**Background**
We are a young coastal survey company. Harbour and offshore-wind customers want seabed maps from small boats without a crane, and our first vehicles must be in their hands this season. We need a light autonomous underwater vehicle that one person can carry, launch and recover.

**Goals**
- Dive to 100 m.
- Survey for 8 hours at 3 knots, with short runs at 5 knots.
- Rise to the surface by itself when propulsion stops.
- Warn of a leak before the water inside makes the vehicle heavy.
- Charge overnight and hand over data with the hull closed.
- Let one hand cut all power from outside.

**Constraints**
- At most 1.5 m long, and 230 mm wide with its control surfaces centred, to fit our transit case.
- At most 23 kg, ready to dive.
- Sea water, -2 to 40 °C, IP68.
- Either end takes a pull of 200 N when the vehicle is lifted by hand. A control surface takes a 100 N knock at its tip against the boat.
- The sensors are chosen:
  - forward sonar, 45 x 50 x 61.5 mm;
  - velocity log, 66 mm body, 79 mm face;
  - modem head, 40 mm;
  - camera, 25 x 64 mm;
  - satellite antenna, 58 mm;
  - two side-scan bars, 418 mm long, and a gap-filling sonar, 180 mm long, all with backs curved for a 150 mm round hull.
- 25 vehicles a year. Parts and assembly should stay under €15,000 each, without the listed sensors.
- The maker has a small machining and assembly shop. Its suppliers offer castings, mouldings, printed parts, sheet work, extrusions, gears, welding, grinding, coatings, rubber parts and populated circuit boards.

The designer's answer:

At 100 m the sea presses with 1025 x 9.81 x 100 = 1.0 MPa. I estimate 45 N of drag at 5 knots, so 45 x (3/5)² = 16 N at 3 knots, and 85 W in all at that speed, sensors included. Two 25.2 V, 10 Ah packs hold 504 Wh, which lasts 5.9 hours. Three hold 756 Wh, or 8.9 hours, so the hull has to take three.

**Reaching every plug in a 150 mm hull**

The sonars' curved backs settle the diameter. The dry hull runs from station 160, counted from the nose face, to the tail at 1,023. One tube 863 mm long would need the fewest seals. But the log, sonars, camera and antennas hang on the tube, while their electronics sit on a chassis inside it, and nobody can mate those plugs in the middle of a closed tube. I use four short tubes that slide over the chassis from the front. Nearly all of a tube's leads are plugged in through its open mouth before the next goes on. The price is four tube joints with two O-rings each, and two more rings at the bulkhead.

These four joints are alike: a 141.9 mm spigot (141.85 on the tail), 22 mm long, in a 142 mm bore, clocked by a dowel. Two M6 draw screws in the front bulkhead pull on the chassis rails and close every seam. Disc springs hold about 1,250 N in each.

The tubes are turned from 6061-T6. A 3 mm wall carries 1.0 x 75 / 3 = 25 MPa of hoop stress against a yield near 275 MPa, so strength doesn't call for costlier titanium. Even unframed, it would buckle only at 2.6 x 69,000 x (3/150)^2.5 / (863/150) = 1.8 MPa. Beside the log well's weld the yield drops to about 115 MPa; the stress there has to be worked out. Ports and blind screw holes need more depth than 3 mm, so I leave 8 mm frames under them and thin the bays between.

**A tail that the sea can't enter along the propeller shaft**

A shaft seal is the simple drive. On an 8 mm shaft at 2,200 rpm it would rub at 0.9 m/s under 1.0 MPa, and when it wears out the vehicle floods. I choose a magnetic coupling through a fixed titanium barrier, so that all this drive's seals are static. The barrier's wall is 0.8 mm, thin to limit eddy currents, and carries 1.0 x 15.4 / 0.8 = 19 MPa. I expect the magnets to slip near 4.9 N m, well above the driver's limit of 1.6 N m, so the coupling holds in normal running.

At 5 knots the thrust power is 45 x 2.57 = 116 W. The 200 W frameless motor gives 0.9 N m at 2,200 rpm, about 207 W. Eddy currents in the barrier take an estimated 12 W of that, so the 138 mm propeller must reach 116 / 195 = 60% efficiency. Thrust goes through a polished collar onto a PEEK bush flange in the stern cap. The motor's two 6001 bearings never feel it.

I steer with four fins. As an upright cross within 230 mm they could reach only 115 mm from the axis, about 46 mm beyond the skin. Set in an X they reach 139 mm, about 70 mm beyond it, and the width is 2 x (139 + 4.5) x 0.707 = 203 mm.

Each fin lifts 20 N at 5 knots. If that force moved from the quarter chord to mid-chord in a stall, it would ask for 20 x 0.023 = 0.46 N m. A 1 N m servo through 20:30 teeth gives 1.5 N m at stall, and I rate it at 0.6 N m continuous.

The 100 N knock settles the fin shaft. From the tip to the middle of the outer bush is 73.5 mm, so 7,350 N mm act on the shaft. In an 8 mm shaft that is about 147 MPa. In 6 mm it would be about 347 MPa, above the 275 MPa yield of grade 2 titanium. The fins turn slowly, so two O-rings on each polished shaft are acceptable here.

The tail cone is acetal, so the stainless fin glands have no aluminium around them to corrode. Acetal shrinks more than aluminium. I cut its seal grooves 2.25 mm deep instead of 2.45, which squeezes the 3 mm cord by 25% at 20 °C and still by about 21% at -2 °C. The motor mount stays aluminium and shows a band of skin to the sea, which cools the motor.

**Printing what only shapes the water**

Nose, mast, keel pod, fins and propeller are printed in PA12. Moulds would have to be paid off over 25 vehicles a year, and would delay the first ones. Printing also gives the sleeves, ribs and bosses inside without extra pieces. Nose, mast and keel pod flood, so they carry no depth pressure. Plates, handles and ballast are cut by laser; the handles are finished on the mill.

The sonar bars are plastic and grow more than the hull: 345 mm x 127e-6 x 22 K = 1.0 mm at their aft screws. Those slots slide 1.5 mm each way under shoulder screws.

**Floating by 0.2 kg**

The vehicle weighs about 20.5 kg and is trimmed 0.2 kg light. It dives only by driving down, and rises when the propeller stops. Steel plates in nose and keel pod set buoyancy and level together. The packs hang under the deck, which helps to put the weight 10 mm below the buoyancy. That rights the hull with up to 20.5 x 9.81 x 0.010 = 2.0 N m.

That isn't much against propeller torque: 0.9 N m heels it 27° before the fins bite. The controller therefore allows only 0.4 N m, about 12°, until 1 m/s.

**Wires, building and opening**

Power runs mainly along the port edge of the deck and signals along the starboard edge. Oval grommets take leads to the packs below. Computers, sonar processor, radio, motor driver and servos are bought; the power and tail boards are ours. Each pack has its own fuse and ideal diode, so none feeds another. No cable crosses a moving joint.

Assembly starts at the tail: fin drives, propeller drive, servo module, chassis, then the four tubes and the bulkhead. The mast section stops 110 mm short of home for the camera's plug, and the bulkhead 90 mm short for its three. The side arrays go on before the bulkhead, while their nuts can still be reached from inside. Keel pod, nose, fins and propeller come last.

Opening it is slow. Nose, bulkhead, keel pod and arrays come off before the tubes can be levered apart. I accept that, because charging and data transfer don't need it.

**Where it stands against the brief**

- Length: met, 1,299 of 1,500 mm, to the shaft's end.
- Width: met, 203 of 230 mm with fins centred.
- Mass: met on the estimate of 20.5 of 23 kg; the first vehicle has to be weighed.
- 100 m and IP68: to be tested in a pressure chamber. Stresses in the plain tube and barrier walls are low, but the log well's weld is unproven and the fins keep eight moving seal rings.
- -2 to 40 °C: missed at the tail's joint. Seals and sonar slots are sized for it and are to be tested, but at 40 °C the tail's spigot outgrows its 0.15 mm of play by about 0.1 mm, so it must be turned smaller. Three zinc anodes guard tubes, bulkhead and motor mount from sea water; their life isn't worked out yet.
- Eight hours at 3 knots: to be tested; 8.9 hours on the estimated 85 W, less what the packs lose in cold water.
- 5 knots: to be tested; it hangs on the propeller's 60%.
- Rising by itself: to be tested. Dry and trimmed for the local water, it has 0.2 x 9.81 = 2 N of lift, from which the squeeze of hull and foam at 100 m must still be taken off. There is no drop weight, and 0.2 litre of water uses up the reserve; whether the customer wants one is still to be asked.
- Leak warning: to be tested. Five probes stand with their tips under 2 mm above the bilge, and should be wet before 0.1 litre is in.
- Charging overnight: to be tested; 30 Ah at 3 A takes 10 hours plus the taper, through a socket in the hull, and the packs aren't charged below 0 °C.
- Data with the hull closed: met, by WLAN; 11 GB take half an hour at 50 Mbit/s.
- Power cut: missed. A quarter turn of the outside switch cuts drives, computers and radio. On the packs' common rail the pack monitor and the reserve battery's charger stay live, so both must be fed from behind the power board's transistors, which this switch opens. The packs' leads then stay live only as far as these transistors. The monitor must also be fed from the charging socket, because it controls the charging. The reserve battery will charge only while the switch is on.
- Lifting at either end: to be proof-loaded. The rear grip sees about 90 MPa, and the draw screws' 2,500 N far exceeds 200 N, but the front handle pulls partly on the printed nose.
- Fin knock: missed at the fin drives. The shaft holds in bending by calculation. The fin's walls over the shaft's tang, 1.0 to 1.25 mm, are to be tested. But a knock at the tip's trailing corner, 67 mm behind the shaft, puts 6.7 N m on gear screw and servo, and the servo stalls at 1.5 N m. Each fin gear needs a clutch that slips between the rated 0.6 N m and 1.5 N m. Its faces and springs still have to be worked out, gear and all, for the 12.4 mm between the motor and the gland's washer, and its slip has to be tried. After a slip the fin must be centred again.
- Cost: not costed. Aluminium instead of titanium, printing instead of moulds, one joint for all tubes and bought electronics serve it. Quotes and assembly hours must still be set against €15,000, and lead times against this season.

The model that follows doesn't yet have the fin clutches, the moved feeds or the smaller spigot. I won't release it until they are in.

design.py (build123d, millimetres) builds the pieces and their assembly, and ends with product, the parts list, where each made piece names the folder of its shop programs. Its other words: bodies: what moves as one, the first standing still; joins: how the copies of a body hold; joints: a tree, each at 0 in the pose drawn; holds_by: the pair that keeps a setting, or hand, or load; couples: gears, screws, belts and cables; cables: drawn only; order: each copy with the way it comes from, and how far; show: about six seconds of the product at work; yearly: how many are made in a year; spec: the ratings, loads, sizes and flows of such a product; drives: what moves each axis; balances: it walks, flies, swims or balances. Part 1 of 4:

FILE: design.py
"""Light survey AUV: a 150 mm modular hull, four fins in an X and a magnetically coupled propeller.

Stations run aft from the nose face along +y. Heights and radii count from the hull's axis.
Clock angles run from the top toward starboard, which is -x.
"""
import math
from collections import namedtuple

from build123d import *


# ---------------------------------------------------------------- hull
HULL_R = 75
AXIS_Z = 120  # the keel pod's bottom is on the floor
SEAMS = (160, 271, 562, 843, 1023)
SEAM_EDGE = 0.4
FRAME_R = 67  # 8 mm frames take the blind screws and the ports
BAY_R, WELD_BAY_R = 72, 71  # 3 mm wall between the frames, 4 mm round the log well
BAY_RAMP = 5
MAIN_BAYS = ((314, 375, WELD_BAY_R), (436, 522))
AFT_BAYS = ((575, 666), (717, 781), (792, 808))
MAST_BAYS = ((848, 881), (899, 914), (970, 992))
SOCKET_D, SOCKET_L = 142, 22.5  # H8
SPIGOT_D, SPIGOT_L = 141.9, 22
HULL_GROOVES, HULL_GROOVE_W, HULL_GROOVE_DEEP = (5.5, 12.5), 4.15, 2.45  # 3 mm cord, squeezed 18%
KEY_D, KEY_L, KEY_R, KEY_DEEP, KEY_PRESS = 2.5, 10, 69.2, 6, 0.02  # ISO 2338 dowel that clocks each joint
NOTCH_W, NOTCH_DEEP, NOTCH_FLARE = 2.7, 3.8, (2, 2.2)  # the flare, across and deep, finds a dowel 2 degrees aside
PRY_SLOT, PRY_FLOOR = (10, 4), 0.25  # two slots at each seam take a 10 mm lever; their floor is this far above the spigot
INDEX_MARK, INDEX_DEEP = (14, 1), 0.3  # a line across each seam, under an array or on the keel line
BLIND_TAP = 5.4  # thread that stays inside a frame
RING_Y, RING_GROOVE_W, RING_ROOT_D = (779, 832), 2.65, 148.7
RECESS_DEEP, RECESS_OVER = 1.15, 4  # room for 1.5 mm cord round a port's thread
PORT_R = 74.3  # spot faces of the M10 x 1 ports
STEM_D, STEM_GROOVE = 10, (69.5, 2, 7.6)  # sealed stems of arrays and collar
NUT_SEAT_D, NUT_SEAT_R = 16.5, 67.2  # spot faces in the bore, under the nuts of stems and connectors
BOND_CLOCK, BOND_TIP_D = 45, 1.5  # a spring pin in each dry socket bears on a bare spot of the next tube, so that one anode guards all four
SMALL_ANODE, HULL_ANODE_Y, HULL_ANODE_R = (16, 7, 4), 930, 74.4  # across, high and under its screw's head; it lies in the flooded keel pod

# ---------------------------------------------------------------- nose and bulkhead
NOSE_SKIN = ((35, 0), (42, 4.5), (51.7, 20), (59.7, 40), (68.7, 80), (72.9, 120), (HULL_R, SEAMS[0] - 0.3))
NOSE_ROOM = ((35, 3.5), (40, 7.5), (48.6, 21.5), (56.4, 41), (65.2, 80.5), (69.4, 120), (70.8, 145))
NOSE_EDGE = 15
NOSE_SCREW_Y, NOSE_SCREW_R = 153, 74.3
WINDOW_W, WINDOW_H = 45, 50
SONAR_SUNK, SONAR_L, SONAR_SCREW_GRID = 0.5, 62, (32, 36)  # stations of its face and its back
BACKING_T, BACKING_RIM, BACKING_HOLE, NOSE_RIB_T = 8, 3.5, 22, 6  # a plate on four ribs takes a bump on the sonar into the shell
FLOOD_HOLES = ((120, 14), (120, -14), (110, 215), (135, 215))  # station and clock angle
BULKHEAD_Y, BULKHEAD_T, PLUG_BORE, POCKET_D = 146, 10, 135, 124
BULKHEAD_PORTS = {"sonar": (-28, -2), "depth": (0, -2), "relief": (28, -2)}
BULKHEAD_KEY_R, BULKHEAD_NOTCH = 70.8, (69.2, 6)  # a dowel lets bulkhead and nose go on one way up; floor and length of its notch
DRAW_D, DRAW_L, DRAW_GROOVES, DRAW_HEAD = 6, 31, (-8, -4.2), (14, 2, 10, 5)  # the head: collar and its height, flats and their height
DRAW_WASHER = (10.5, 20, 2)  # ISO 7089 M10
DISC, DISC_FREE, DISC_H, DISCS = (10.2, 20, 1.1), 1.55, 1.25, 3  # DIN 2093 A 20, drawn as fitted: 1250 N at 0.9 of travel in all
ANODE_Z, ANODE_D, ANODE_T, ANODE_GRIP = -25, 25, 8, 4.5
CARRIER_T, CARRIER_GRIP, CARRIER_SCREWS = 10, 4.5, ((-42, -34), (42, -34))  # it insulates the weights from the bulkhead
WEIGHT_R, WEIGHT_TOP, WEIGHT_T, WEIGHTS, SHIM_T, SHIMS = 64, -24, 5, 8, 1, 5  # the screws take any stack up to 57
WEIGHT_SCREWS, WEIGHT_SCREW_L = ((-22, -42), (22, -42)), 70
FLOAT_R, FLOAT_L, FLOAT_Z = 63, 70, (10.5, 46.5)

# ---------------------------------------------------------------- handles, modem and guard: corners are (station, height, radius)
HANDLE_T, HANDLE_EDGE = 6, 1.5
MORTISE_W = HANDLE_T + 0.4  # each handle stands in a mortise, which takes a sideways pull
FRONT_TENON_Y, FRONT_SEAT_Z, FRONT_PAD_Z, FRONT_SCREW_Y = (95, 139), 57, 51, (104, 130)
MODEM_Y, MODEM_D, MODEM_Z = 221, 40, (89, 120)
COLLAR_D, COLLAR_Z, NECK_D, COLLAR_PCD = 74, (77, 80.5), 39, 60
COLLAR_SEAT_Z = 71.3  # spot faces under the collar's screws
FRONT_HANDLE = ((FRONT_TENON_Y[0], FRONT_SEAT_Z), (FRONT_TENON_Y[0], 69, 4), (116, 115.5, 18), (200.7, 115.5), (200.7, 80.7), (180, 80.7, 4), (174, 75.3, 4),
                (FRONT_TENON_Y[1], 75.3, 2), (FRONT_TENON_Y[1], FRONT_SEAT_Z))
FRONT_GRIP = ((113, 85, 10), (122, 109, 11), (191, 109, 11), (191, 85, 11))
LUG_T, LUG_SCREW_Y = 8, 192
LUG = ((3, 186), (13, 187, 4), (28, 198, 4), (22, 207, 4), (13, 198, 4), (3, 198))  # (x, station)
REAR_SEATS = ((1037, 69), (1148, 61))  # station of each screw and height of its seat
REAR_FOOT_W, REAR_FOOT_H, REAR_EDGE, REAR_EDGE_ABOVE = 12, 7, 1, 4  # the edges are round from this far above the feet
HANDLE_INSERT_D, HANDLE_INSERT_L, HANDLE_INSERT_HOLE = 6.5, 8, 5.8  # M4 inside
REAR_HANDLE = ((1031, 69), (1031, 76), (1044, 76, 3), (1051, 106.5, 10), (1116, 106.5, 18), (1135, 68, 4), (1154, 68),
               (1154, 61), (1127, 61), (1110, 98.5, 10), (1057, 98.5, 4), (1052.3, 69))
GUARD_T, GUARD_SEAT_Z, GUARD_SCREW_Y, GUARD_SCREW_Z = 10, 74.4, (297, 309), 95.4
GUARD_TOP, GUARD_STEP = 105, 109
GUARD = ((241.5, 80.7), (241.5, GUARD_STEP), (272, GUARD_STEP, 2), (274, GUARD_TOP, 3.5), (313, GUARD_TOP), (342, 75.3), (316, 75.3), (313, GUARD_SEAT_Z),
         (292.5, GUARD_SEAT_Z), (292.5, 82.5), (288, 84.5), (288, 93, 2), (260, 93, 4), (256, 80.7))
GUARD_FLAT_Y, GUARD_FLAT_W = (282, 308), 20
PROBE_Y, PROBE_D, PROBE_H = 265, 3.5, 22.5

# ---------------------------------------------------------------- sonars and velocity log: corners are (station, radius)
ARRAY_CLOCK, ARRAY_W, ARRAY_FACE_R, RIB_W, TAB_R = 106, 29, 87.5, 6, 77.5
ARRAY_SIDE = ((160.5, TAB_R), (193, TAB_R, 2.5), (193, 81, 1.5), (207, 92, 4), (557, 92, 1.5), (560, TAB_R), (578, TAB_R))
TAB_CORNER, BAR_EDGE = 2, 0.8
ARRAY_SCREW_Y, ARRAY_SCREW_X = (165, 189.5, 570), 10
ARRAY_STEM_Y, STUD_D, STUD_ROOT_R = 225, 9, 68  # a nut on each stem's M9 x 0.75 stud fixes the bar there; it passes over the lead's plug
ARRAY_NUT, BELLY_NUT, STUD_SPARE = (15, 6), (14, 2.5), 0.7  # across and high
# A bar grows 127e-6 / K more than the hull: 1 mm at its aft screws and 0.2 at its front ones, from 20 C to -2 or 40 C.
SLIDE_FRONT, SLIDE_AFT = 0.5, 1.5  # travel of its slots each way
SHOULDER_SCREW, SHOULDER_SUNK = (3.5, 3.5, 2.5, 5.5, 1.4), 0.3  # thread's length; shoulder and head, across and high: the aft tab has 0.2 of play
BELLY_SIDE = ((373, 92.5), (513, 92.5), (523, 83), (523, TAB_R), (553, TAB_R))
BELLY_SEAM = 0.6  # parting of the potted block from its saddle
BELLY_SCREW_Y, BELLY_STEM_Y = 530, 386
LOG_Y, LOG_D, LOG_Z = 331, 79, (-81.5, -77.5)
WELL_BORE, WELL_FLOOR, LOG_PIN_X = 67, (-52.5, -48), 22
WELL_NECK_D, WELL_SHOULDER_Z = 74.8, -61.5  # the well stops on a ledge in the tube's wall

# ---------------------------------------------------------------- mast, keel pod and fittings: rows are (height, front, aft)
FAIRING_WALL, BRACKET_INSET = 3, 3.15  # the screws draw the sintered walls in to the brackets
MAST_ROWS, MAST_HALF, MAST_TAPER_Y, MAST_TAIL_R = ((68, 858, 1022), (98, 858, 1020), (122, 858, 1004)), 20.5, 927, 11
MAST_BRACKET_Y, MAST_BRACKET_T, MAST_SCREW_Z, MAST_SCREW_PITCH = 918, 15, (77.5, 115), 7
MAST_FOOT_X, MAST_FOOT_Z = 5, 100.3
CAP_Y, CAP_D, CAP_Z = 890, 58, (122.2, 145)
POST_D, POST_SEAT_R, POST_FLATS, POST_FLAT_Z, POST_FLAT_W = 20, 74, 17, 90, 12  # flats for a 17 mm spanner
WHIP_Y, WHIP_D, WHIP_BOW = 994, 4, ((6, 33), (16, 65))  # its middle and its tip, aft and up
WHIP_PORT_Y = 955
KEEL_ROWS, KEEL_HALF, KEEL_TAPER_Y, KEEL_TAIL_R = ((-AXIS_Z, 709, 996), (-68, 702, 996)), 27, 902, 6
BLEND_R, BLEND_W, BLEND_LIP = 4, 2.8, 0.8  # keel pod and modem boss flow into the hull, and end in a lip
KEEL_BRACKET_Y, KEEL_SCREW_Z = (787, 813, 892), -80.3
KEEL_BRACKET_T, KEEL_BRACKET_Z, KEEL_FOOT_X = 12, -86, 8
KEEL_SLOT_Y, KEEL_SLOT_Z, KEEL_SLOT_W = 852, (-109, -86), 2
CAMERA_Y, CAMERA_Z, CAMERA_D = 710, -101, 25
CAMERA_L, CAMERA_PORT_Y = 64, 960  # a finger reaches the port from the mast section's aft mouth
PINGER_Y, PINGER_Z, PINGER_D, PINGER_L, PINGER_LEAN = 905, -104, 20, 64, 26  # its set screw leans aside from the camera's lead
BALLAST_Y, BALLAST_W, BALLAST_L, BALLAST_T, BALLASTS = 850, 46, 88, 3, 6  # the studs take 2 to 8 plates
BALLAST_STUDS, BALLAST_STUD_L, BALLAST_BOSS = ((-13, -22), (13, 22)), 35, (11, 5.7)
CHARGE_Y, CHARGE_CLOCK, CHARGE_D, CHARGE_R = 960, 59, 21, 73.6
SWITCH_H, KNOB = 3, (16, 2, 4, 9)  # the main switch lies opposite the charging socket; disc and wing of its knob, across and high
ELECTRODE_Y, ELECTRODE_R = (933, 953), 74.7
VENT_Y, VENT_R = 1122, 66

# ---------------------------------------------------------------- chassis
RAIL_X, RAIL_W, RAIL_H, RAIL_Y = 56, 10, 12, (157.5, 1016)
DECK_Y, DECK_T = (186, 990), 1.5
DECK_Z = RAIL_H / 2
DECK_TOP = DECK_Z + DECK_T
PACK_Y, PACK_W, PACK_L, PACK_Z, PACK_LEAD, THERMISTOR_Y = (450, 605, 760), 70, 136, (-54, 0), (15, -4), 60
CRADLE_T, CRADLE_L, CRADLE_SCREW_Y, CRADLE_TAB, CRADLE_PLAY = 1.5, 110, 45, (40, 18), 0.5
CRADLE_WINDOW, CRADLE_HOLE = (40, 90, 6), 5
PAD = (36, 100, 8)
FORMER_Y, FORMER_R, FORMER_T, FORMER_EAR = (526, 681, 836), 66.7, 10, 9
DECK_SCREW_Y = (195, 315, 450, 588, 740, 870, 982)
RAIL_HOLE_Y = sorted({*DECK_SCREW_Y, *FORMER_Y, *(y + k * CRADLE_SCREW_Y for y in PACK_Y for k in (-1, 1))})
SHOULDER_Y, SHOULDER_PCR, PLATE_T, FOOT_SPREAD = 1026, 58.5, 6, 18
FOOT_T = SHOULDER_Y - RAIL_Y[1]
FLANGE_END, ANCHOR_T, ANCHOR_SUNK = 1044, 8, 4  # the rails' screws pass through the cone's flange into a plate behind it
LEAK_PROBE, LEAK_R, LEAK_TURN = (8, 16, 1.6), 58.4, 13  # the probes stand upright, their tips under 2 above the bilge
TAIL_LEAK_Y, TAIL_LEAK_R = 1080, 54.7  # at the aft end of the cone's bay, where water stands with the nose up too
HANGER_W, HANGER_T, HANGER_R, HANGER_HEAD = 10, 5, (53.6, 59, 63), 11  # undersides of its arm, head and foot; length of its head
BILGE_W, BILGE_Z = 17, -56.5  # notch in each former, which the camera's connector passes as the tubes slide on
STANDOFF_H, BOARD_T, BOARD_INSET, BOARD_CORNER, SOCKET_PITCH = 8, 1.6, 4, 2, 11
PLUG_Z = DECK_Z + STANDOFF_H + BOARD_T + 2.5

# Bought electronics: station, length, width, height of the parts, side of the deck, and the sockets along each edge
Module = namedtuple("Module", "y length width height side sockets")
MODULES = {
    "Modem board": Module(225, 70, 50, 8, 1, {"port": ["supply"], "starboard": ["head", "serial"]}),
    "Attitude unit": Module(284, 40, 36, 12, 1, {"starboard": ["serial"]}),
    "Ethernet switch": Module(332, 50, 50, 6, 1, {"starboard": ["sonar", "radio", "main"], "aft": ["payload"]}),
    "Payload computer": Module(417, 85, 56, 14, 1, {"port": ["supply"], "starboard": ["camera"], "front": ["switch"]}),
    "Main computer": Module(513, 100, 66, 18, 1, {"starboard": ["switch", "modem", "attitude", "depth", "probe", "radio", "tail"], "aft": ["supply"]}),
    "Reserve battery": Module(797, 40, 66, 19, 1, {"starboard": ["charge"], "port": ["on", "out"]}),
    "Radio board": Module(851, 60, 50, 6, 1, {"starboard": ["serial", "switch"], "port": ["reserve", "cap", "whip"]}),
    "Sonar processor": Module(240, 100, 66, 14, -1, {"starboard": ["array", "", "switch"], "port": ["port array", "", "supply"], "front": ["nose"], "aft": ["log", "belly"]}),
    "Motor driver": Module(925, 70, 50, 16, -1, {"port": ["power"], "starboard": ["control"], "aft": ["hall", "", "phases"]}),
}
PLUG_SIZES = {"Plug": (7, 3.4), "Power plug": (12, 4.6)}
# The leads of bulkhead and temperature probe part at sockets on the deck's front edge
LINE_SOCKET_L, LINE_SOCKET_X = 12, {"leak lead": -28, "probe lead": -37.5, "depth lead": -47}
# The maker's boards: the edge of each keyed JST or XT30 socket and its place along that edge, and screws between the corners
Board = namedtuple("Board", "y length width sockets props", defaults=((),))
POWER_BOARD = Board(677, 190, 66, {
    "sonar": ("port", -70), "modem": ("port", -51), "payload": ("port", -40), "pack 2": ("port", -22), "pack 1": ("port", -6), "pack 3": ("port", 10),
    "motor": ("port", 55), "tail": ("port", 70), "on": ("port", 80), "main": ("front", 0), "reserve": ("starboard", 80), "charge": ("starboard", 16),
    **{f"thermistor {k}": ("starboard", -53.5 + 7.5 * k) for k in range(1, 4)}, **{f"leak {k}": ("starboard", 34 + 7.5 * k) for k in range(1, 6)}}, (29,))
TAIL_BOARD = Board(935, 90, 66, {
    "supply": ("port", -28), "serial": ("starboard", -27), "driver": ("starboard", -10), "sea": ("starboard", 8),
    "servo 1": ("aft", -6), "servo 2": ("aft", -18), "servo 3": ("aft", 18), "servo 4": ("aft", 6)})
GROMMET_X, GROMMET = 43.8, (7, 10, 14, 1.8)  # cable ways through the deck: widths of the oval grommet's bore, hole and flange, and its flange's thickness
GROMMET_STRAIGHT, RISER_X = 9, 44.8  # a bore of 7 x 16 passes an XT30 or a power plug
CLIP_X, CLIP_Y, CLIP = 51.2, (303, 440, 578, 820), (19, 8, 17.5)
GROMMET_Y = {-1: (251, *(y + 7 for y in FORMER_Y), 925), 1: (251, *(y + PACK_LEAD[0] for y in PACK_Y), 925)}

# ---------------------------------------------------------------- tail cone and fins
TAIL_ARC = 610  # one arc from the last seam to the stern
CONE_END, MOUNT_END, STERN_END, STERN_EDGE = 1200, 1228, 1258, 3
CONE_SPIGOT_D, CONE_MOUTH_D, CONE_ROOM_D, CONE_ROOM_END, DRIVE_BORE = 141.85, 128, 108, 1130, 80
CONE_GROOVE_DEEP = 2.25  # acetal shrinks in the cold: 25% of squeeze at 20 C is 21% at -2 C
CONE_BAY, DRIVE_BORE_Y = (FLANGE_END, 1103, CONE_MOUTH_D / 2, CONE_ROOM_D / 2, (0, 20)), 1176
DRIVE_RELIEF_D, DRIVE_LEAD_IN, DRIVE_GROOVES = 82, (1188.5, 1191.5), (1179.5, 1184)  # the drive's rings pass the screw holes untouched
FIN_Y, FIN_CLOCKS, FIN_RANGE = 1112, (45, 135, 225, 315), 25
FIN_CHORD, FIN_LEAD, FIN_THICK, FIN_TIP, FIN_ROOT = 88, 21, 9, 139, (73, 64)
FIN_SHAFT_D, FIN_SHAFT_R, FIN_COLLAR_D = 8, (40, 69.5, 110), 12  # inner end, foot and tip of the tang; it bears 100 N on the fin's tip
TANG_D, TANG_T, TANG_PLAY = 10, 6, 0.25
GEAR_SEAT_D, SEAL_LEAD_IN = 7, 1.4  # the gear's seat and its cross hole pass the shaft's seals untouched; a 20 degree cone opens them
FIN_SCREW_R, FIN_FLAT_X, FIN_FLAT_FROM = 104, 1.7, 98
GLAND_R, GLAND_D, GLAND_THREAD, GLAND_PIN_R = (52, 63.5, 67), 22, 14, 9  # inner end, seat and top
GEAR_MODULE, GEAR_TEETH, PINION_TEETH, BACKLASH = 0.8, 30, 20, 0.05
GEAR_R, GEAR_HUB_D = (39.8, 44.3, 50.2), 16  # underside, top of the teeth, top of the hub
GEAR_SCREW_R, GEAR_FLAT = 47.3, 7  # a cap screw on a flat of the hub goes across into the shaft
PINION_W = 4.5
SERVO_Y = FIN_Y - GEAR_MODULE * (GEAR_TEETH + PINION_TEETH) / 2
SERVO_L, SERVO_W, SERVO_AX, SERVO_EARS, SERVO_HOLES = 35, 15, 7.5, 49, 43
SERVO_R, SERVO_EAR_T = (9.5, 30.5, 38.5), 2  # bottom, underside of the ears, top
SERVO_MID = SERVO_AX - SERVO_L / 2
SERVO_LEAD_R, SERVO_LEAD_W, SERVO_HOLE_X = 14, 3.8, 4.75  # the lead drops down a slot between the ear's two screws
SERVO_SET, MESH_SCREW_AT = 0.5, (-5.5, 17.5)  # a set screw shifts each servo this far each way, to a gauge, and takes the teeth's push
SPLINE_D, SPLINE_ROOT_D, SPLINE_TEETH, SPLINE_PLAY = 5.9, 5.4, 25, 0.04  # the 25-tooth servo spline
HOLDER_POST_R = 17
BUSH_D, BUSH_FLANGE, FIN_BUSH_L, STERN_BUSH_L = 10, 15, 4, 6.5  # ISO 3547 flanged bushes, lengths under the 1 mm flange
INNER_BUSH_L = 4  # the gland's inner bush has no flange, so that it passes the cone's thread
BUSH_PLAY = 0.04  # a PEEK bush's bore is F10 once it is pressed in, and doesn't swell

# ---------------------------------------------------------------- propeller and its drive
MOTOR_D, STATOR_D, STATOR_BORE, ROTOR_BORE, STACK_L, STACK_END, WINDING_H = 76, 70, 51, 40, 18, 1153, 5
MOUNT_Y, LID_SCREW_Y, DRIVE_SCREW_Y, DRIVE_SCREW_R = 1116, 1121, 1194.5, 46
BEARING_Y, BEARING = (1118, 1160), (12, 28, 8)  # 6001
CUP_Y, CUP_D, CUP_PIN_Y, CHAMBER_D = 1170, 52, 1174, 55
MAGNET_Y, OUTER_MAGNET, INNER_MAGNET = (1187, 1217), (35, 45), (18, 26)
BARRIER_Y = 1182.5  # the wet rotor stays clear of it with a bush's flange worn right off
BARRIER_D = (30, 31.6)  # a thin wall between the magnets keeps its eddy currents small
# The titanium barrier touches no aluminium: its lip lies on a plastic washer, and the stern cap centres it in the mount's bore.
BARRIER_GAP, BARRIER_PLUG_Y, BARRIER_GROOVES, BARRIER_LIP_D, BARRIER_LIP_T, BARRIER_WASHER_T = 0.2, 1219, (1220, 1223.6), 60, 2, 1
STERN_SPIGOT_D, STERN_SEAM = 74, 1226
MOUNT_ANODE_Y, MOUNT_ANODE_R, MOUNT_ANODE_CLOCK = 1216, 40.5, 270  # acetal parts the mount from the hull, so it has its own anode
WET_ROTOR_D, SLEEVE_END, HUB_END, HUB_PIN_Y = 28, 1223, 1230.6, 1226.8
ROTOR_GROOVE = (1218.2, 2, 23.7)  # for the 1.5 mm cord that seals the sleeve
STERN_POCKET_END, STERN_PCR, STERN_SCREW_Y = 1232, 33.5, 1233
PROP_HUB_Y, PROP_HUB_D, DRIVE_PIN_Y, DRIVE_PIN_L = (1260.6, 1288), (34, 22), 1263.5, 26
WET_SHAFT_D, WET_SHAFT_Y = 8, (1210, PROP_HUB_Y[1], 1299)  # front, the shoulder that the nut's washer stops on, end
THRUST_COLLAR_D, THRUST_COLLAR_END = (22, 14), 1267
PROP_R, PROP_PITCH, BLADE_CHORD, BLADE_CLOCKS = 69, 105, 36, (33, 153, 273)

PITCHES = {2.5: 0.45, 3: 0.5, 4: 0.7, 5: 0.8, 6: 1, 9: 0.75, 10: 1, 12: 1, 14: 1}  # ISO 261; fine from M9 up
SIDES = (-1, 1)
AFT, AHEAD, UP, DOWN = (0, 1, 0), (0, -1, 0), (0, 0, 1), (0, 0, -1)
ON = (Align.CENTER, Align.CENTER, Align.MIN)
UNDER = (Align.CENTER, Align.CENTER, Align.MAX)
FLIP = Rot(180, 0, 0)


# ================================================================ places, outlines and holes
def wall(y, clock, r, across=0):
    """A place at a station, clock angle and radius, with its z pointing outward."""
    return Pos(0, y, 0) * Rot(0, -clock, 0) * Pos(across, 0, r)


def facing(point, way):
    """A place with its z pointing the given way."""
    return Plane(origin=point, x_dir=(0, 1, 0) if abs(way[0]) > 0.5 else (1, 0, 0), z_dir=way).location


def skin(across):
    """Height of the hull's skin to one side of its crown."""
    return math.sqrt(HULL_R**2 - across**2)


def tail(y):
    """The corner (radius, station) of the tail's arc at a station."""
    return HULL_R - TAIL_ARC + math.sqrt(TAIL_ARC**2 - (y - SEAMS[-1]) ** 2), y


def outline(corners, origin=(0, 0)):
    """A polygon about an origin, rounded at the corners that give a radius."""
    points = [(c[0] - origin[0], c[1] - origin[1]) for c in corners]
    clockwise = sum(a[0] * b[1] - b[0] * a[1] for a, b in zip(points, points[1:] + points[:1])) < 0
    with BuildSketch() as sketch:
        Polygon(*(points[::-1] if clockwise else points), align=None)
        for point, corner in zip(points, corners):
            if len(corner) > 2:
                fillet(sketch.vertices().sort_by_distance((*point, 0))[0], corner[2])
    return sketch.sketch


def stepped(start, *steps, edge=0.5, bore=False):
    """Corners (radius, length) of a row of cylinders (diameter, end), with a chamfer on each outside edge."""
    sign, corners = -1 if bore else 1, []
    for k, (d, end) in enumerate(steps):
        r = d / 2
        for y, way, other in ((start, 1, k - 1), (end, -1, k + 1)):
            drop = sign * (d - steps[other][0]) / 2 if 0 <= other < len(steps) else edge
            size = min(edge, drop) if d else 0
            corners += [(r - sign * size, y), (r, y + way * size)][::way] if size > 0 else [(r, y)]
        start = end
    return [c for k, c in enumerate(corners) if k == 0 or math.dist(c, corners[k - 1]) > 1e-6]


class Turned(namedtuple("Turned", "outer inner grooves axis recesses", defaults=((), (), "Y", ()))):
    """A round piece: corners (radius, length[, radius of the arc that ends there]); grooves outside and recesses inside (start, width, root diameter)."""

    @property
    def origin(self):
        return self.outer[0][1]

    @property
    def place(self):
        return Pos(0, self.origin, 0) if self.axis == "Y" else Pos(0, 0, self.origin)


def section(piece):
    """The half section of a round piece, which begins at its origin."""
    inner = piece.inner or [(0, piece.origin), (0, piece.outer[-1][1])]
    corners = [(c[0], c[1] - piece.origin, *c[2:]) for c in (*piece.outer, *inner[::-1])]
    with BuildSketch(Plane.XY if piece.axis == "Y" else Plane.XZ) as sketch:
        with BuildLine():
            for a, b in zip(corners, corners[1:] + corners[:1]):
                RadiusArc(a[:2], b[:2], -b[2]) if len(b) > 2 else Line(a[:2], b)
        make_face()
        for start, width, root in piece.grooves:
            with Locations((root / 2, start - piece.origin)):
                Rectangle(HULL_R, width, align=Align.MIN, mode=Mode.SUBTRACT)
        for start, width, root in piece.recesses:
            with Locations((0, start - piece.origin)):
                Rectangle(root / 2, width, align=Align.MIN, mode=Mode.SUBTRACT)
    return sketch.sketch


# A hole: its mouth (z points out of the piece), diameter, depth and kind: drill, ream, tap, face (flat bottom),
# blind (tapped, with a flat bottom that spares the pressure wall), sink (for an ISO 10642 head), seal (reamed, with a lead-in for an O-ring),
# chamfer (the mouth of another hole) or back (a spot face that is cut from behind, through another hole).
Bore = namedtuple("Bore", "at d depth kind", defaults=("drill",))
SINKS = {3: 4.2, 3.4: 6.8, 6.6: 13.5, STEM_D: 11.6}
# A milled slot: the middle of its floor (x along it, z out of the piece), length between centres and width.
Slot = namedtuple("Slot", "name at length width")


def pilot(hole):
    """Diameter and depth of the drill that goes first."""
    if hole.kind in ("tap", "blind"):
        return round(hole.d - PITCHES[hole.d], 2), hole.depth + 1.6 * PITCHES[hole.d]
    if hole.kind in ("ream", "seal"):
        return round(hole.d - 0.2, 1), hole.depth + 0.6
    return hole.d, hole.depth


def local(holes, place):
    """Holes as seen from a piece's own origin."""
    return [hole._replace(at=place.inverse() * hole.at) for hole in holes]


def drill(holes, place=Pos()):
    """Cuts holes into the part that is being built."""
    for hole in local(holes, place):
        r, (core, deep) = hole.d / 2, pilot(hole)
        mouth = SINKS[hole.d] / 2 if hole.kind in ("sink", "seal", "chamfer") else r
        point = 0 if hole.kind in ("face", "blind", "back") else 0.3 * core
        corners = [(0, 1), (mouth, 1), (mouth, 0), (r, r - mouth), (r, -hole.depth), (core / 2, -hole.depth), (core / 2, -deep), (0, -deep - point)]
        revolve(hole.at * (Plane.XZ * outline(list(dict.fromkeys(corners)))), hole.at.z_axis, mode=Mode.SUBTRACT)


def mill_slots(slots, place):
    """Cuts slots into the part that is being built."""
    for slot in local(slots, place):
        with BuildSketch(slot.at, mode=Mode.PRIVATE) as floor:
            SlotCenterToCenter(slot.length, slot.width)
        extrude(floor.sketch, 6, mode=Mode.SUBTRACT)


def seat(at, d, depth):
    """A counterbore whose floor lies at the place."""
    return Bore(at * Pos(0, 0, depth), d, depth, "face")


def port(at, thread, depth=10):
    """A tapped port with the recess for its O-ring."""
    return [Bore(at, thread + RECESS_OVER, RECESS_DEEP, "face"), Bore(at, thread, depth, "tap")]


def plain_port(at, depth=10):
    """A hull connector's hole with the recess for its O-ring: the connector is aimed, and then held by a nut."""
    return [port(at, 10)[0], Bore(at, 10.2, depth)]


def nut_seat(at):
    """The place in the hull's bore behind one on its skin, with its z pointing inward."""
    return at * Pos(0, 0, NUT_SEAT_R - math.hypot(at.position.X, at.position.Z)) * FLIP


def saddle(gap=0, z=0):
    """Cuts the hull's round out of the part that is being built."""
    with Locations(Pos(0, 0, z) * Rot(90, 0, 0)):
        Cylinder(HULL_R + gap, 1000, mode=Mode.SUBTRACT)


def blended(fairing, footprint, r, z=0):
    """A fairing with its root rounded into a hull of that radius, as far as the footprint reaches."""
    with BuildPart(mode=Mode.PRIVATE) as blend:
        add(fairing)
        with Locations(Pos(0, 0, z) * Rot(90, 0, 0)):
            Cylinder(r, 1000)
        root = blend.edges().filter_by(lambda e: e.geom_type == GeomType.BSPLINE and all(abs(math.hypot(p.X, p.Z - z) - r) < 0.01 for p in (e @ 0, e @ 0.5)))
        fillet(root, BLEND_R)
        extrude(footprint, 2 * HULL_R, mode=Mode.INTERSECT)
    return blend.part


# ================================================================ where fasteners and fittings sit
NOSE_SCREWS = [wall(NOSE_SCREW_Y, clock, NOSE_SCREW_R) for clock in (90, 270)]
SONAR_SCREWS = [facing((i * SONAR_SCREW_GRID[0] / 2, SONAR_L + BACKING_T, j * SONAR_SCREW_GRID[1] / 2), AFT) for i in SIDES for j in SIDES]
DRAW_SEATS = [facing((k * RAIL_X, BULKHEAD_Y, 0), AHEAD) for k in SIDES]
BULKHEAD_SEATS = {name: facing((x, BULKHEAD_Y, z), AHEAD) for name, (x, z) in BULKHEAD_PORTS.items()}
ANODE_SEAT = facing((0, BULKHEAD_Y, ANODE_Z), AHEAD)
HULL_ANODE_SEAT, MOUNT_ANODE_SEAT = SMALL_ANODES = [wall(HULL_ANODE_Y, 180, HULL_ANODE_R), wall(MOUNT_ANODE_Y, MOUNT_ANODE_CLOCK, MOUNT_ANODE_R)]
CARRIER_SEATS, WEIGHT_SEATS = ([facing((x, BULKHEAD_Y, z), AHEAD) for x, z in screws] for screws in (CARRIER_SCREWS, WEIGHT_SCREWS))
BALLAST_AT = Pos(0, BALLAST_Y, FAIRING_WALL - AXIS_Z)
BALLAST_SEATS = [BALLAST_AT * Pos(x, y, BALLAST_BOSS[1]) for x, y in BALLAST_STUDS]
FRONT_SCREWS = [facing((0, y, FRONT_PAD_Z), DOWN) for y in FRONT_SCREW_Y]
REAR_SCREWS = [Pos(0, y, z + REAR_FOOT_H) for y, z in REAR_SEATS]
COLLAR_SCREWS = [Pos(0, MODEM_Y, COLLAR_Z[1]) * Rot(0, 0, turn) * Pos(COLLAR_PCD / 2, 0, 0) for turn in (-45, 45, 135, 225)]
LUG_SEAT = COLLAR_SCREWS[0] * Pos(0, 0, LUG_T - 1.5)
LUG_CROSS = facing((-HANDLE_T / 2, LUG_SCREW_Y, COLLAR_Z[1] + LUG_T / 2), (-1, 0, 0))
GUARD_SCREWS = [Pos(0, y, GUARD_SCREW_Z) for y in GUARD_SCREW_Y]
ARRAY_CLOCKS = (ARRAY_CLOCK, -ARRAY_CLOCK)
FOOT_R = skin(ARRAY_SCREW_X)
FRONT_FEET = [wall(y, clock, FOOT_R, k * ARRAY_SCREW_X) for clock in ARRAY_CLOCKS for y in ARRAY_SCREW_Y[:-1] for k in SIDES]
SLIDING_FEET = [wall(y, clock, FOOT_R - SHOULDER_SUNK, k * ARRAY_SCREW_X) for y, clock in (*((ARRAY_SCREW_Y[-1], c) for c in ARRAY_CLOCKS), (BELLY_SCREW_Y, 180)) for k in SIDES]
STEMS = [wall(y, clock, HULL_R) for y, clock in ((ARRAY_STEM_Y, ARRAY_CLOCK), (ARRAY_STEM_Y, -ARRAY_CLOCK), (BELLY_STEM_Y, 180), (MODEM_Y, 0))]
PROBE_PORT = wall(GUARD_FLAT_Y[0], 0, GUARD_SEAT_Z)
CAMERA_PORT, WHIP_PORT = wall(CAMERA_PORT_Y, 180, PORT_R), wall(WHIP_PORT_Y, 0, PORT_R)
POST_PORT, CHARGE_PORT = wall(CAP_Y, 0, POST_SEAT_R), wall(CHARGE_Y, CHARGE_CLOCK, CHARGE_R)
SWITCH_PORT = wall(CHARGE_Y, -CHARGE_CLOCK, CHARGE_R)
ELECTRODES = [wall(y, 90, ELECTRODE_R) for y in ELECTRODE_Y]
MAST_SCREWS = [facing((k * MAST_HALF, MAST_BRACKET_Y + j * MAST_SCREW_PITCH / 2, z), (k, 0, 0)) for k in SIDES for j in SIDES for z in MAST_SCREW_Z]
MAST_FEET = [Pos(k * MAST_FOOT_X, MAST_BRACKET_Y, MAST_FOOT_Z) for k in SIDES]
WHIP_SEAT = Pos(0, WHIP_Y, MAST_ROWS[-1][0])
KEEL_SCREWS = [facing((k * KEEL_HALF, y, KEEL_SCREW_Z), (k, 0, 0)) for y in KEEL_BRACKET_Y for k in SIDES]
KEEL_FEET = [facing((k * KEEL_FOOT_X, y, KEEL_BRACKET_Z), DOWN) for y in KEEL_BRACKET_Y for k in SIDES]
KEEL_CLAMPS = [Pos(0, CAMERA_Y + 40, CAMERA_Z + CAMERA_D / 2 + 8), Pos(0, PINGER_Y + 34, PINGER_Z) * Rot(0, PINGER_LEAN, 0) * Pos(0, 0, PINGER_D / 2 + 8)]
VENT_SEAT = wall(VENT_Y, 90, VENT_R)
FIN_AXES = [wall(FIN_Y, clock, 0) for clock in FIN_CLOCKS]
SERVO_AXES = [wall(SERVO_Y, clock, 0) for clock in FIN_CLOCKS]
GLAND_SEATS = [axis * Pos(0, 0, GLAND_R[1]) for axis in FIN_AXES]
FIN_SCREW = facing((FIN_THICK / 2 - 0.2, 0, FIN_SCREW_R), (1, 0, 0))
GEAR_SCREW = facing((0, -GEAR_FLAT, GEAR_SCREW_R), AHEAD)
SERVO_FEET = [Pos(j * SERVO_HOLE_X, SERVO_MID + k * SERVO_HOLES / 2, SERVO_R[1]) for k in SIDES for j in SIDES]
MESH_SEATS = [axis * facing((MESH_SCREW_AT[0], SERVO_MID - (SERVO_EARS + 3) / 2, MESH_SCREW_AT[1]), AHEAD) for axis in SERVO_AXES]
TAIL_LEAK_SEAT = facing((0, TAIL_LEAK_Y, -TAIL_LEAK_R), AFT) * Rot(0, 0, 180)
HANGER_SEAT = facing((0, SHOULDER_Y, -SHOULDER_PCR), AHEAD)
FORMER_LEAK_SEAT = Rot(0, 0, -LEAK_TURN) * Pos(0, -LEAK_R, 0)
ANCHOR_SEATS = [facing((k * SHOULDER_PCR, SHOULDER_Y + ANCHOR_SUNK, 0), AHEAD) for k in (1, -1)]
PLATE_SEATS = [facing(wall(SHOULDER_Y, clock, SHOULDER_PCR).position, AHEAD) for clock in FIN_CLOCKS]
FOOT_SEATS = [facing(wall(SHOULDER_Y, clock + k * FOOT_SPREAD, SHOULDER_PCR).position, AHEAD) for clock in (270, 90) for k in SIDES]
HOLDER_SEATS = [facing(wall(SHOULDER_Y, clock, HOLDER_POST_R).position, AHEAD) for clock in range(0, 360, 90)]
LID_SCREWS = [wall(LID_SCREW_Y, clock, MOTOR_D / 2 - 0.2) for clock in (0, 120, 240)]
DRIVE_SCREWS = [wall(DRIVE_SCREW_Y, clock, DRIVE_SCREW_R) for clock in range(0, 360, 90)]
STERN_SCREWS = [facing(wall(STERN_SCREW_Y, clock, STERN_PCR).position, AFT) for clock in FIN_CLOCKS]
MOTOR_LEAD_X = 28


# ================================================================ pressure hull
def bay(start, end, r=BAY_R, frame=FRAME_R, ramps=(BAY_RAMP, BAY_RAMP)):
    """Corners of a stretch of thinner wall between two frames."""
    return [(frame, start), (r, start + ramps[0]), (r, end - ramps[1]), (frame, end)]


def hull_tube(k, bays=()):
    """The k-th tube from the nose: a spigot with two grooves in front, a socket with a 15 degree lead-in aft."""
    front, aft = SEAMS[k : k + 2]
    barrel, floor = stepped(front, (2 * HULL_R, aft), edge=SEAM_EDGE), aft - SOCKET_L
    grooves = [(y - RING_GROOVE_W / 2, RING_GROOVE_W, RING_ROOT_D) for y in RING_Y if front < y < aft]
    if k:
        tip = front - SPIGOT_L
        outer = [(SPIGOT_D / 2 - 0.6, tip), (SPIGOT_D / 2, tip + 1.5), (SPIGOT_D / 2, front), *barrel]
        inner = [(FRAME_R + 0.8, tip), (FRAME_R, tip + 0.8)]
        grooves += [(tip + y, HULL_GROOVE_W, SOCKET_D - 2 * HULL_GROOVE_DEEP) for y in HULL_GROOVES]
    else:
        outer = barrel
        inner = [(PLUG_BORE / 2 + 0.8, front), (PLUG_BORE / 2, front + 3), (PLUG_BORE / 2, front + 23), (FRAME_R, front + 24)]
    for stretch in bays:
        inner += bay(*stretch)
    inner += [(FRAME_R, floor), (SOCKET_D / 2, floor), (SOCKET_D / 2, aft - 3), (SOCKET_D / 2 + 0.8, aft)]
    return Turned(outer, inner, grooves)


MODEM_SECTION, MAIN_TUBE, AFT_BODY, MAST_SECTION = TUBES = [hull_tube(0), hull_tube(1, MAIN_BAYS), hull_tube(2, AFT_BAYS), hull_tube(3, MAST_BAYS)]
KEY_SEATS = [facing((0, y - SOCKET_L, KEY_R), AFT) for y in SEAMS[1:]] + [facing((0, SEAMS[0], BULKHEAD_KEY_R), AHEAD)]
BOND_SEATS = [facing(wall(y - SOCKET_L, BOND_CLOCK, KEY_R).position, AFT) for y in SEAMS[1:-1]]
STEM_NUTS, PORT_NUTS = [nut_seat(at) for at in STEMS[:3]], [nut_seat(at) for at in (PROBE_PORT, CAMERA_PORT, WHIP_PORT)]
COLLAR_FEET = [at * Pos(0, 0, COLLAR_SEAT_Z - COLLAR_Z[1]) for at in COLLAR_SCREWS]
WELL_OPENING = [Bore(wall(LOG_Y, 180, HULL_R), d + 0.2, deep, "face") for d, deep in ((LOG_D, HULL_R + WELL_SHOULDER_Z), (WELL_NECK_D, 22))]
HULL_HOLES = [
    *(Bore(at, KEY_D - KEY_PRESS, KEY_DEEP, "ream") for at in KEY_SEATS + BOND_SEATS),
    *(Bore(at, 2.5, BLIND_TAP - 0.6, "blind") for at in FRONT_FEET),
    *(hole for at in SLIDING_FEET for hole in (seat(at, 4, 1), Bore(at, 2.5, BLIND_TAP - 0.6 - SHOULDER_SUNK, "blind"))),
    *(seat(at, NUT_SEAT_D, 1)._replace(kind="back") for at in STEM_NUTS + PORT_NUTS),
    seat(HULL_ANODE_SEAT, SMALL_ANODE[0] + 1, 1), Bore(HULL_ANODE_SEAT, 3, BLIND_TAP - 0.6, "blind"),
    *(Bore(at, STEM_D, 10, "seal") for at in STEMS),
    *(hole for at in COLLAR_FEET for hole in (seat(at, 4, 1.5), Bore(at, 3, BLIND_TAP - 0.3, "blind"))),
    *(Bore(wall(y, 0, GUARD_SEAT_Z), 3, BLIND_TAP - 0.6, "blind") for y in GUARD_SCREW_Y),
    *(Bore(wall(y, 180, skin(KEEL_FOOT_X), k * KEEL_FOOT_X), 3, BLIND_TAP, "blind") for y in KEEL_BRACKET_Y for k in SIDES),
    *(Bore(wall(MAST_BRACKET_Y, 0, skin(MAST_FOOT_X), k * MAST_FOOT_X), 3, BLIND_TAP, "blind") for k in SIDES),
    *plain_port(PROBE_PORT),
    *(hole for at in (CAMERA_PORT, WHIP_PORT) for hole in (seat(at, 19, 1), *plain_port(at))),
    *(hole for at in (POST_PORT, CHARGE_PORT, SWITCH_PORT) for hole in (seat(at, 22, 1.5), *port(at, 12))),
    *(hole for at in ELECTRODES for hole in (seat(at, 8, 0.5), Bore(at, 5, 10, "tap"))),
]


def tube_holes(k):
    return [hole for hole in HULL_HOLES if SEAMS[k] <= round(hole.at.position.Y) < SEAMS[k + 1]]


PRY_CLOCKS = dict(zip(SEAMS[1:], (ARRAY_CLOCKS, ARRAY_CLOCKS, (180, 0), (180, 0))))


def seam_slots(k):
    """The pry slots in the shoulder of the k-th section from the nose, and the index marks at its ends."""
    front = SEAMS[k]
    return [*(Slot("pry slot", wall(front, clock, SPIGOT_D / 2 + PRY_FLOOR), *PRY_SLOT) for clock in PRY_CLOCKS.get(front, ())),
            *(Slot("index mark", wall(y, PRY_CLOCKS[y][0], HULL_R - INDEX_DEEP) * Rot(0, 0, 90), *INDEX_MARK) for y in SEAMS[k : k + 2] if y in PRY_CLOCKS)]


def key_notch():
    """The flared notch in a spigot's tip that takes the dowel of the tube ahead."""
    side = [(NOTCH_W / 2 + NOTCH_FLARE[0], 0), (NOTCH_W / 2, NOTCH_FLARE[1]), (NOTCH_W / 2, NOTCH_DEEP)]
    extrude(Pos(0, 0, KEY_R) * outline(side + [(-x, y) for x, y in side[::-1]]), 7, both=True, mode=Mode.SUBTRACT)


def make_modem_section():
    with BuildPart() as tube:
        revolve(section(MODEM_SECTION), Axis.Y)
        mill_slots(seam_slots(0), MODEM_SECTION.place)
        drill(tube_holes(0), MODEM_SECTION.place)
    return tube.part


def make_main_tube():
    with BuildPart() as tube:
        revolve(section(MAIN_TUBE), Axis.Y)
        key_notch()
        with BuildSketch(Plane.XY.offset(GUARD_SEAT_Z)):
            with Locations((0, sum(GUARD_FLAT_Y) / 2 - MAIN_TUBE.origin)):
                SlotCenterToCenter(GUARD_FLAT_Y[1] - GUARD_FLAT_Y[0], GUARD_FLAT_W, rotation=90)
        extrude(amount=2, mode=Mode.SUBTRACT)
        mill_slots(seam_slots(1), MAIN_TUBE.place)
        drill(WELL_OPENING + tube_holes(1), MAIN_TUBE.place)
    return tube.part


def make_aft_body():
    with BuildPart() as tube:
        revolve(section(AFT_BODY), Axis.Y)
        key_notch()
        mill_slots(seam_slots(2), AFT_BODY.place)
        drill(tube_holes(2), AFT_BODY.place)
    return tube.part

def make_mast_section():
    with BuildPart() as tube:
        revolve(section(MAST_SECTION), Axis.Y)
        key_notch()
        mill_slots(seam_slots(3), MAST_SECTION.place)
        drill(tube_holes(3), MAST_SECTION.place)
    return tube.part


BULKHEAD = Turned(
    stepped(BULKHEAD_Y, (SOCKET_D, SEAMS[0]), (PLUG_BORE - SOCKET_D + SPIGOT_D, SEAMS[0] + SPIGOT_L), edge=0.8),
    stepped(BULKHEAD_Y, (0, BULKHEAD_Y + BULKHEAD_T), (POCKET_D, SEAMS[0] + SPIGOT_L), edge=0.8, bore=True),
    [(SEAMS[0] + 2 + y, HULL_GROOVE_W, PLUG_BORE - 2 * HULL_GROOVE_DEEP) for y in HULL_GROOVES])
BULKHEAD_HOLES = [
    *plain_port(BULKHEAD_SEATS["sonar"], BULKHEAD_T + 2),
    *(hole for name in ("depth", "relief") for hole in port(BULKHEAD_SEATS[name], 10, BULKHEAD_T + 2)),
    *(Bore(at, STEM_D, BULKHEAD_T + 1, "seal") for at in DRAW_SEATS),
    *(Bore(at, 4, 6.6, "blind") for at in (ANODE_SEAT, *CARRIER_SEATS)),
    *(Bore(at * Pos(0, 0, SOCKET_D / 2 - NOSE_SCREW_R), 3, 7.5, "tap") for at in NOSE_SCREWS),
]
BULKHEAD_SLOTS = [*(Slot("pry slot", wall(SEAMS[0], clock, PLUG_BORE / 2 + PRY_FLOOR), *PRY_SLOT) for clock in (90, 270)),
                  Slot("notch for the dowel", wall(SEAMS[0], 0, BULKHEAD_NOTCH[0]) * Rot(0, 0, 90), 2 * BULKHEAD_NOTCH[1] - 3, 3)]


def make_bulkhead():
    with BuildPart() as bulkhead:
        revolve(section(BULKHEAD), Axis.Y)
        mill_slots(BULKHEAD_SLOTS, BULKHEAD.place)
        drill(BULKHEAD_HOLES, BULKHEAD.place)
    return bulkhead.part


# Its shank seals in the bulkhead with two radial rings, whatever its tension; disc springs under its head keep that tension at depth.
DRAW_HEAD_Z = DRAW_WASHER[2] + DISCS * DISC_H
DRAW_SCREW = Turned(
    stepped(-DRAW_L, (DRAW_D, -BULKHEAD_T), (STEM_D - 0.05, DRAW_HEAD_Z), (DRAW_HEAD[0], DRAW_HEAD_Z + DRAW_HEAD[1] + DRAW_HEAD[3]), edge=0.6), (),
    [(-BULKHEAD_T - 2, 2, 4.7), *((z, *STEM_GROOVE[1:]) for z in DRAW_GROOVES)], "Z")


def make_draw_screw():
    with BuildPart() as screw:
        revolve(section(DRAW_SCREW), Axis.Z)
        with BuildSketch(Plane.XY.offset(DRAW_SCREW.outer[-1][1] - DRAW_SCREW.origin)):
            Circle(DRAW_HEAD[0])
            RegularPolygon(DRAW_HEAD[2] / 2, 6, major_radius=False, mode=Mode.SUBTRACT)
        extrude(amount=-DRAW_HEAD[3], mode=Mode.SUBTRACT)
    return screw.part


LOG_WELL = Turned(
    stepped(LOG_Z[1] + 0.2, (LOG_D, WELL_SHOULDER_Z), (WELL_NECK_D, WELL_FLOOR[1])),
    stepped(LOG_Z[1] + 0.2, (WELL_BORE, WELL_FLOOR[0]), (12 + RECESS_OVER, WELL_FLOOR[0] + RECESS_DEEP), (0, WELL_FLOOR[1]), edge=0.3, bore=True), axis="Z")
LOG_WELL_HOLES = [Bore(facing((0, 0, WELL_FLOOR[0]), DOWN), 12.2, 6), Bore(facing((LOG_PIN_X, 0, WELL_FLOOR[0]), DOWN), 3.2, 2)]


def make_log_well():
    with BuildPart() as well:
        revolve(section(LOG_WELL), Axis.Z)
        drill(LOG_WELL_HOLES, LOG_WELL.place)
    return well.part


# ================================================================ nose
def make_nose_shell():
    lap, end = SOCKET_D / 2 + 0.2, NOSE_SKIN[-1][1]
    with BuildPart() as nose:
        with BuildSketch():
            with BuildLine():
                Spline(*NOSE_SKIN)
                Spline(*NOSE_ROOM)
                Polyline(NOSE_SKIN[-1], (lap + 0.5, end), (lap, end - 1), (lap, NOSE_ROOM[-1][1]), NOSE_ROOM[-1])
                Polyline(NOSE_SKIN[0], (0, 0), (0, NOSE_ROOM[0][1]), NOSE_ROOM[0])
            make_face()
        revolve(axis=Axis.Y)
        fillet(nose.edges().filter_by(GeomType.CIRCLE).sort_by(Axis.Y)[0], NOSE_EDGE)
        with Locations((0, SEAMS[0], BULKHEAD_KEY_R)):  # notch for the dowel
            Box(KEY_D + 1, 2 * (KEY_L - KEY_DEEP) + 1, KEY_D + 1, mode=Mode.SUBTRACT)
        rib = [(36, 2), (43, 8), (50, 21), (58, 40), (65, SONAR_L + BACKING_T)]  # ribs and backing plate of the forward sonar
        for turn in (0, 90):
            extrude(Rot(0, turn, 0) * outline(rib + [(-x, y) for x, y in rib[::-1]]), NOSE_RIB_T / 2, both=True)
        with BuildSketch(Plane.XZ.offset(-SONAR_L)):
            RectangleRounded(WINDOW_W + 2 * BACKING_RIM, WINDOW_H + 2 * BACKING_RIM, 5)
        extrude(amount=-BACKING_T)
        extrude(Plane.YZ * outline([(76, 65.5), (90, FRONT_PAD_Z), (144, FRONT_PAD_Z), (144, 72), (110, 69.5)]), 12, both=True)  # pad under the handle
        with Locations((0, sum(FRONT_TENON_Y) / 2, FRONT_SEAT_Z)):
            Box(MORTISE_W, FRONT_TENON_Y[1] - FRONT_TENON_Y[0] + 1, 25, align=ON, mode=Mode.SUBTRACT)
        with BuildSketch(Plane.XZ):
            RectangleRounded(WINDOW_W + 0.6, WINDOW_H + 0.6, 1.8)
        extrude(amount=-SONAR_L, mode=Mode.SUBTRACT)
        drill([seat(facing((0, SONAR_L, 0), AFT), BACKING_HOLE, BACKING_T), *(Bore(at, 3.6, BACKING_T + 1) for at in SONAR_SCREWS), *(Bore(at, 3.6, 7) for at in FRONT_SCREWS),
               *(hole for at in NOSE_SCREWS for hole in (seat(at, 6.2, 1), Bore(at, 3.4, 5))),
               *(Bore(wall(y, clock, HULL_R), 6, 9) for y, clock in FLOOD_HOLES)])
    return nose.part


def make_nose_float():
    with BuildPart() as block:
        with BuildSketch():
            Circle(FLOAT_R)
            with Locations((0, sum(FLOAT_Z) / 2)):
                Rectangle(2 * FLOAT_R, FLOAT_Z[1] - FLOAT_Z[0], mode=Mode.INTERSECT)
        extrude(amount=FLOAT_L)
    return block.part


def weight_plate():
    with BuildSketch() as plate:
        Circle(WEIGHT_R)
        with Locations((0, WEIGHT_TOP - WEIGHT_R)):
            Rectangle(2 * WEIGHT_R, 2 * WEIGHT_R, mode=Mode.INTERSECT)
        fillet(plate.vertices().group_by(Axis.Y)[-1], 3)
        with Locations(*WEIGHT_SCREWS):
            Circle(2.9, mode=Mode.SUBTRACT)
    return plate.sketch


def make_trim_weight():
    with BuildPart() as weight:
        extrude(weight_plate(), WEIGHT_T)
    return weight.part


def make_fine_trim_weight():
    with BuildPart() as weight:
        extrude(weight_plate(), SHIM_T)
    return weight.part


def make_weight_carrier():
    with BuildPart() as carrier:
        extrude(weight_plate(), CARRIER_T)
        with Locations((0, ANODE_Z)):  # water reaches the anode all round
            Cylinder(ANODE_D / 2 + 3, CARRIER_T, align=ON, mode=Mode.SUBTRACT)
        with BuildSketch():  # pockets keep the heads of the weights' screws from turning, and off the bulkhead
            with Locations(*WEIGHT_SCREWS):
                RegularPolygon(4.2, 6, major_radius=False)
        extrude(amount=CARRIER_T - CARRIER_GRIP, mode=Mode.SUBTRACT)
        with Locations(*((x, z, CARRIER_T) for x, z in CARRIER_SCREWS)):
            CounterBoreHole(2.35, 4, CARRIER_T - CARRIER_GRIP)
    return carrier.part


# ================================================================ handles, modem mount and guard
FRONT_HANDLE_AT, REAR_HANDLE_AT, GUARD_AT = (Pos(0, *corners[0]) for corners in (FRONT_HANDLE, REAR_HANDLE, GUARD))
FRONT_HANDLE_HOLES = [Bore(LUG_CROSS, 3.6, HANDLE_T), *(Bore(facing((0, y, FRONT_SEAT_Z), DOWN), 3, 7, "tap") for y in FRONT_SCREW_Y)]
REAR_HANDLE_HOLES = [Bore(at, 4.5, REAR_FOOT_H + 1) for at in REAR_SCREWS]
GUARD_HOLES = [Bore(Pos(0, PROBE_Y, GUARD_STEP), 5, 10, "tap"), Bore(Pos(0, PROBE_Y, GUARD_STEP), 4.2, 18),
               *(hole for at in GUARD_SCREWS for hole in (seat(at, 6, GUARD_TOP - GUARD_SCREW_Z), Bore(at, 3.4, 22)))]


def make_front_handle():
    with BuildPart() as handle:
        extrude(Plane.YZ * outline(FRONT_HANDLE, FRONT_HANDLE[0]), HANDLE_T / 2, both=True)
        extrude(Plane.YZ * outline(FRONT_GRIP, FRONT_HANDLE[0]), HANDLE_T, both=True, mode=Mode.SUBTRACT)
        fillet(handle.faces().filter_by(Axis.X).edges(), HANDLE_EDGE)
        drill(FRONT_HANDLE_HOLES, FRONT_HANDLE_AT)
    return handle.part


def rear_feet(above=0):
    """The rear handle's outline as far as a height above its feet."""
    y0, z0 = REAR_HANDLE[0]
    with BuildSketch() as feet:
        with Locations(*((y - y0, z - z0) for y, z in REAR_SEATS)):
            Rectangle(60, 2 * (REAR_FOOT_H + above))
        add(outline(REAR_HANDLE, REAR_HANDLE[0]), mode=Mode.INTERSECT)
    return feet.sketch


def make_rear_handle():
    with BuildPart() as handle:
        extrude(Plane.YZ * outline(REAR_HANDLE, REAR_HANDLE[0]), HANDLE_T / 2, both=True)
        fillet(handle.faces().filter_by(Axis.X).edges(), REAR_EDGE)
        extrude(Plane.YZ * rear_feet(REAR_EDGE_ABOVE), HANDLE_T / 2, both=True)
        extrude(Plane.YZ * rear_feet(), REAR_FOOT_W / 2, both=True)
        drill(REAR_HANDLE_HOLES, REAR_HANDLE_AT)
    return handle.part


def make_guard():
    with BuildPart() as guard:
        extrude(Plane.YZ * outline(GUARD, GUARD[0]), GUARD_T / 2, both=True)
        drill(GUARD_HOLES, GUARD_AT)
    return guard.part


LUG_AT = Pos(*LUG[0], COLLAR_Z[1])
LUG_HOLES = [seat(LUG_SEAT, 6, 1.5), Bore(LUG_SEAT, 3.4, LUG_T - 1), Bore(LUG_CROSS * Pos(0, 0, -HANDLE_T), 3, 7, "tap")]


def make_handle_lug():
    with BuildPart() as lug:
        extrude(outline(LUG, LUG[0]), LUG_T)
        drill(LUG_HOLES, LUG_AT)
    return lug.part


def make_modem_boss():
    body = blended(Cylinder(COLLAR_D / 2, 40), Pos(0, 0, -20) * Circle(COLLAR_D / 2 + BLEND_W), HULL_R + BLEND_LIP, -COLLAR_Z[0])
    with BuildPart() as boss:
        add(body)
        split(bisect_by=Plane.XY, keep=Keep.BOTTOM)
        with BuildSketch():
            Circle(STEM_D / 2 + 0.5)
            with PolarLocations(COLLAR_PCD / 2, 4, 45):
                Circle(1.8)
        extrude(amount=-15, mode=Mode.SUBTRACT)
        saddle(z=-COLLAR_Z[0])
    return boss.part


MODEM_COLLAR = Turned(
    stepped(FRAME_R, (STEM_D - 0.05, COLLAR_Z[0]), (COLLAR_D, COLLAR_Z[1]), (NECK_D, MODEM_Z[0])),
    stepped(FRAME_R, (0, MODEM_Z[0] - RECESS_DEEP), (12 + RECESS_OVER, MODEM_Z[0]), edge=0, bore=True), [STEM_GROOVE], "Z")
MODEM_COLLAR_HOLES = [Bore(Pos(0, 0, MODEM_Z[0]), 12, 8, "tap"), Bore(Pos(0, 0, MODEM_Z[0]), 4, 23),
                      *(Bore(Pos(0, -MODEM_Y, 0) * at, 3.4, 4.5) for at in COLLAR_SCREWS)]


def make_modem_collar():
    with BuildPart() as collar:
        revolve(section(MODEM_COLLAR), Axis.Z)
        drill(MODEM_COLLAR_HOLES, MODEM_COLLAR.place)
    return collar.part


# ================================================================ mast and keel pod
def foil(z, front, aft, half, taper_y, tail_r):
    """A fairing's level section: a round nose, straight sides, and two arcs that close on a round tail."""
    run, drop = aft - tail_r - taper_y, half - tail_r
    lean = 2 * math.atan(drop / run)
    x, y = tail_r * math.cos(lean), aft - tail_r + tail_r * math.sin(lean)
    with BuildSketch(Plane.XY.offset(z)) as sketch:
        with BuildLine():
            ThreePointArc((-half, front + half), (0, front), (half, front + half))
            ThreePointArc((x, y), (0, aft), (-x, y))
            for k in SIDES:
                Line((k * half, front + half), (k * half, taper_y))
                TangentArc((k * half, taper_y), (k * x, y), tangent=(0, 1))
        make_face()
    return sketch.sketch


def foils(rows, half, taper_y, tail_r, origin, inset=0, lift=0):
    """The sections of a fairing's skin, or with an inset those of the room inside it."""
    return [foil(z + lift, front + inset - origin, aft - inset - origin, half - inset, taper_y - origin, tail_r - inset) for z, front, aft in rows]


def make_mast():
    shape = MAST_ROWS, MAST_HALF, MAST_TAPER_Y, MAST_TAIL_R, CAP_Y
    top = MAST_ROWS[-1][0]
    with BuildPart() as mast:
        loft(foils(*shape))
        fillet(mast.faces().sort_by(Axis.Z)[-1].edges(), 1.5)
        loft(foils(*shape, FAIRING_WALL, -FAIRING_WALL), mode=Mode.SUBTRACT)
        with Locations((0, WHIP_Y - CAP_Y, top - 1)):  # boss for the whip's insert
            Cylinder(6, 7, align=UNDER)
        saddle(0.2)
        drill([Bore(Pos(0, CAP_Y, top), POST_D + 0.6, 4, "face"), Bore(WHIP_SEAT, 6, 9, "face"), Bore(Pos(0, WHIP_PORT_Y, top), 4, 4),
               *(Bore(at, 3.1, 4) for at in MAST_SCREWS)], Pos(0, CAP_Y, 0))
    return mast.part
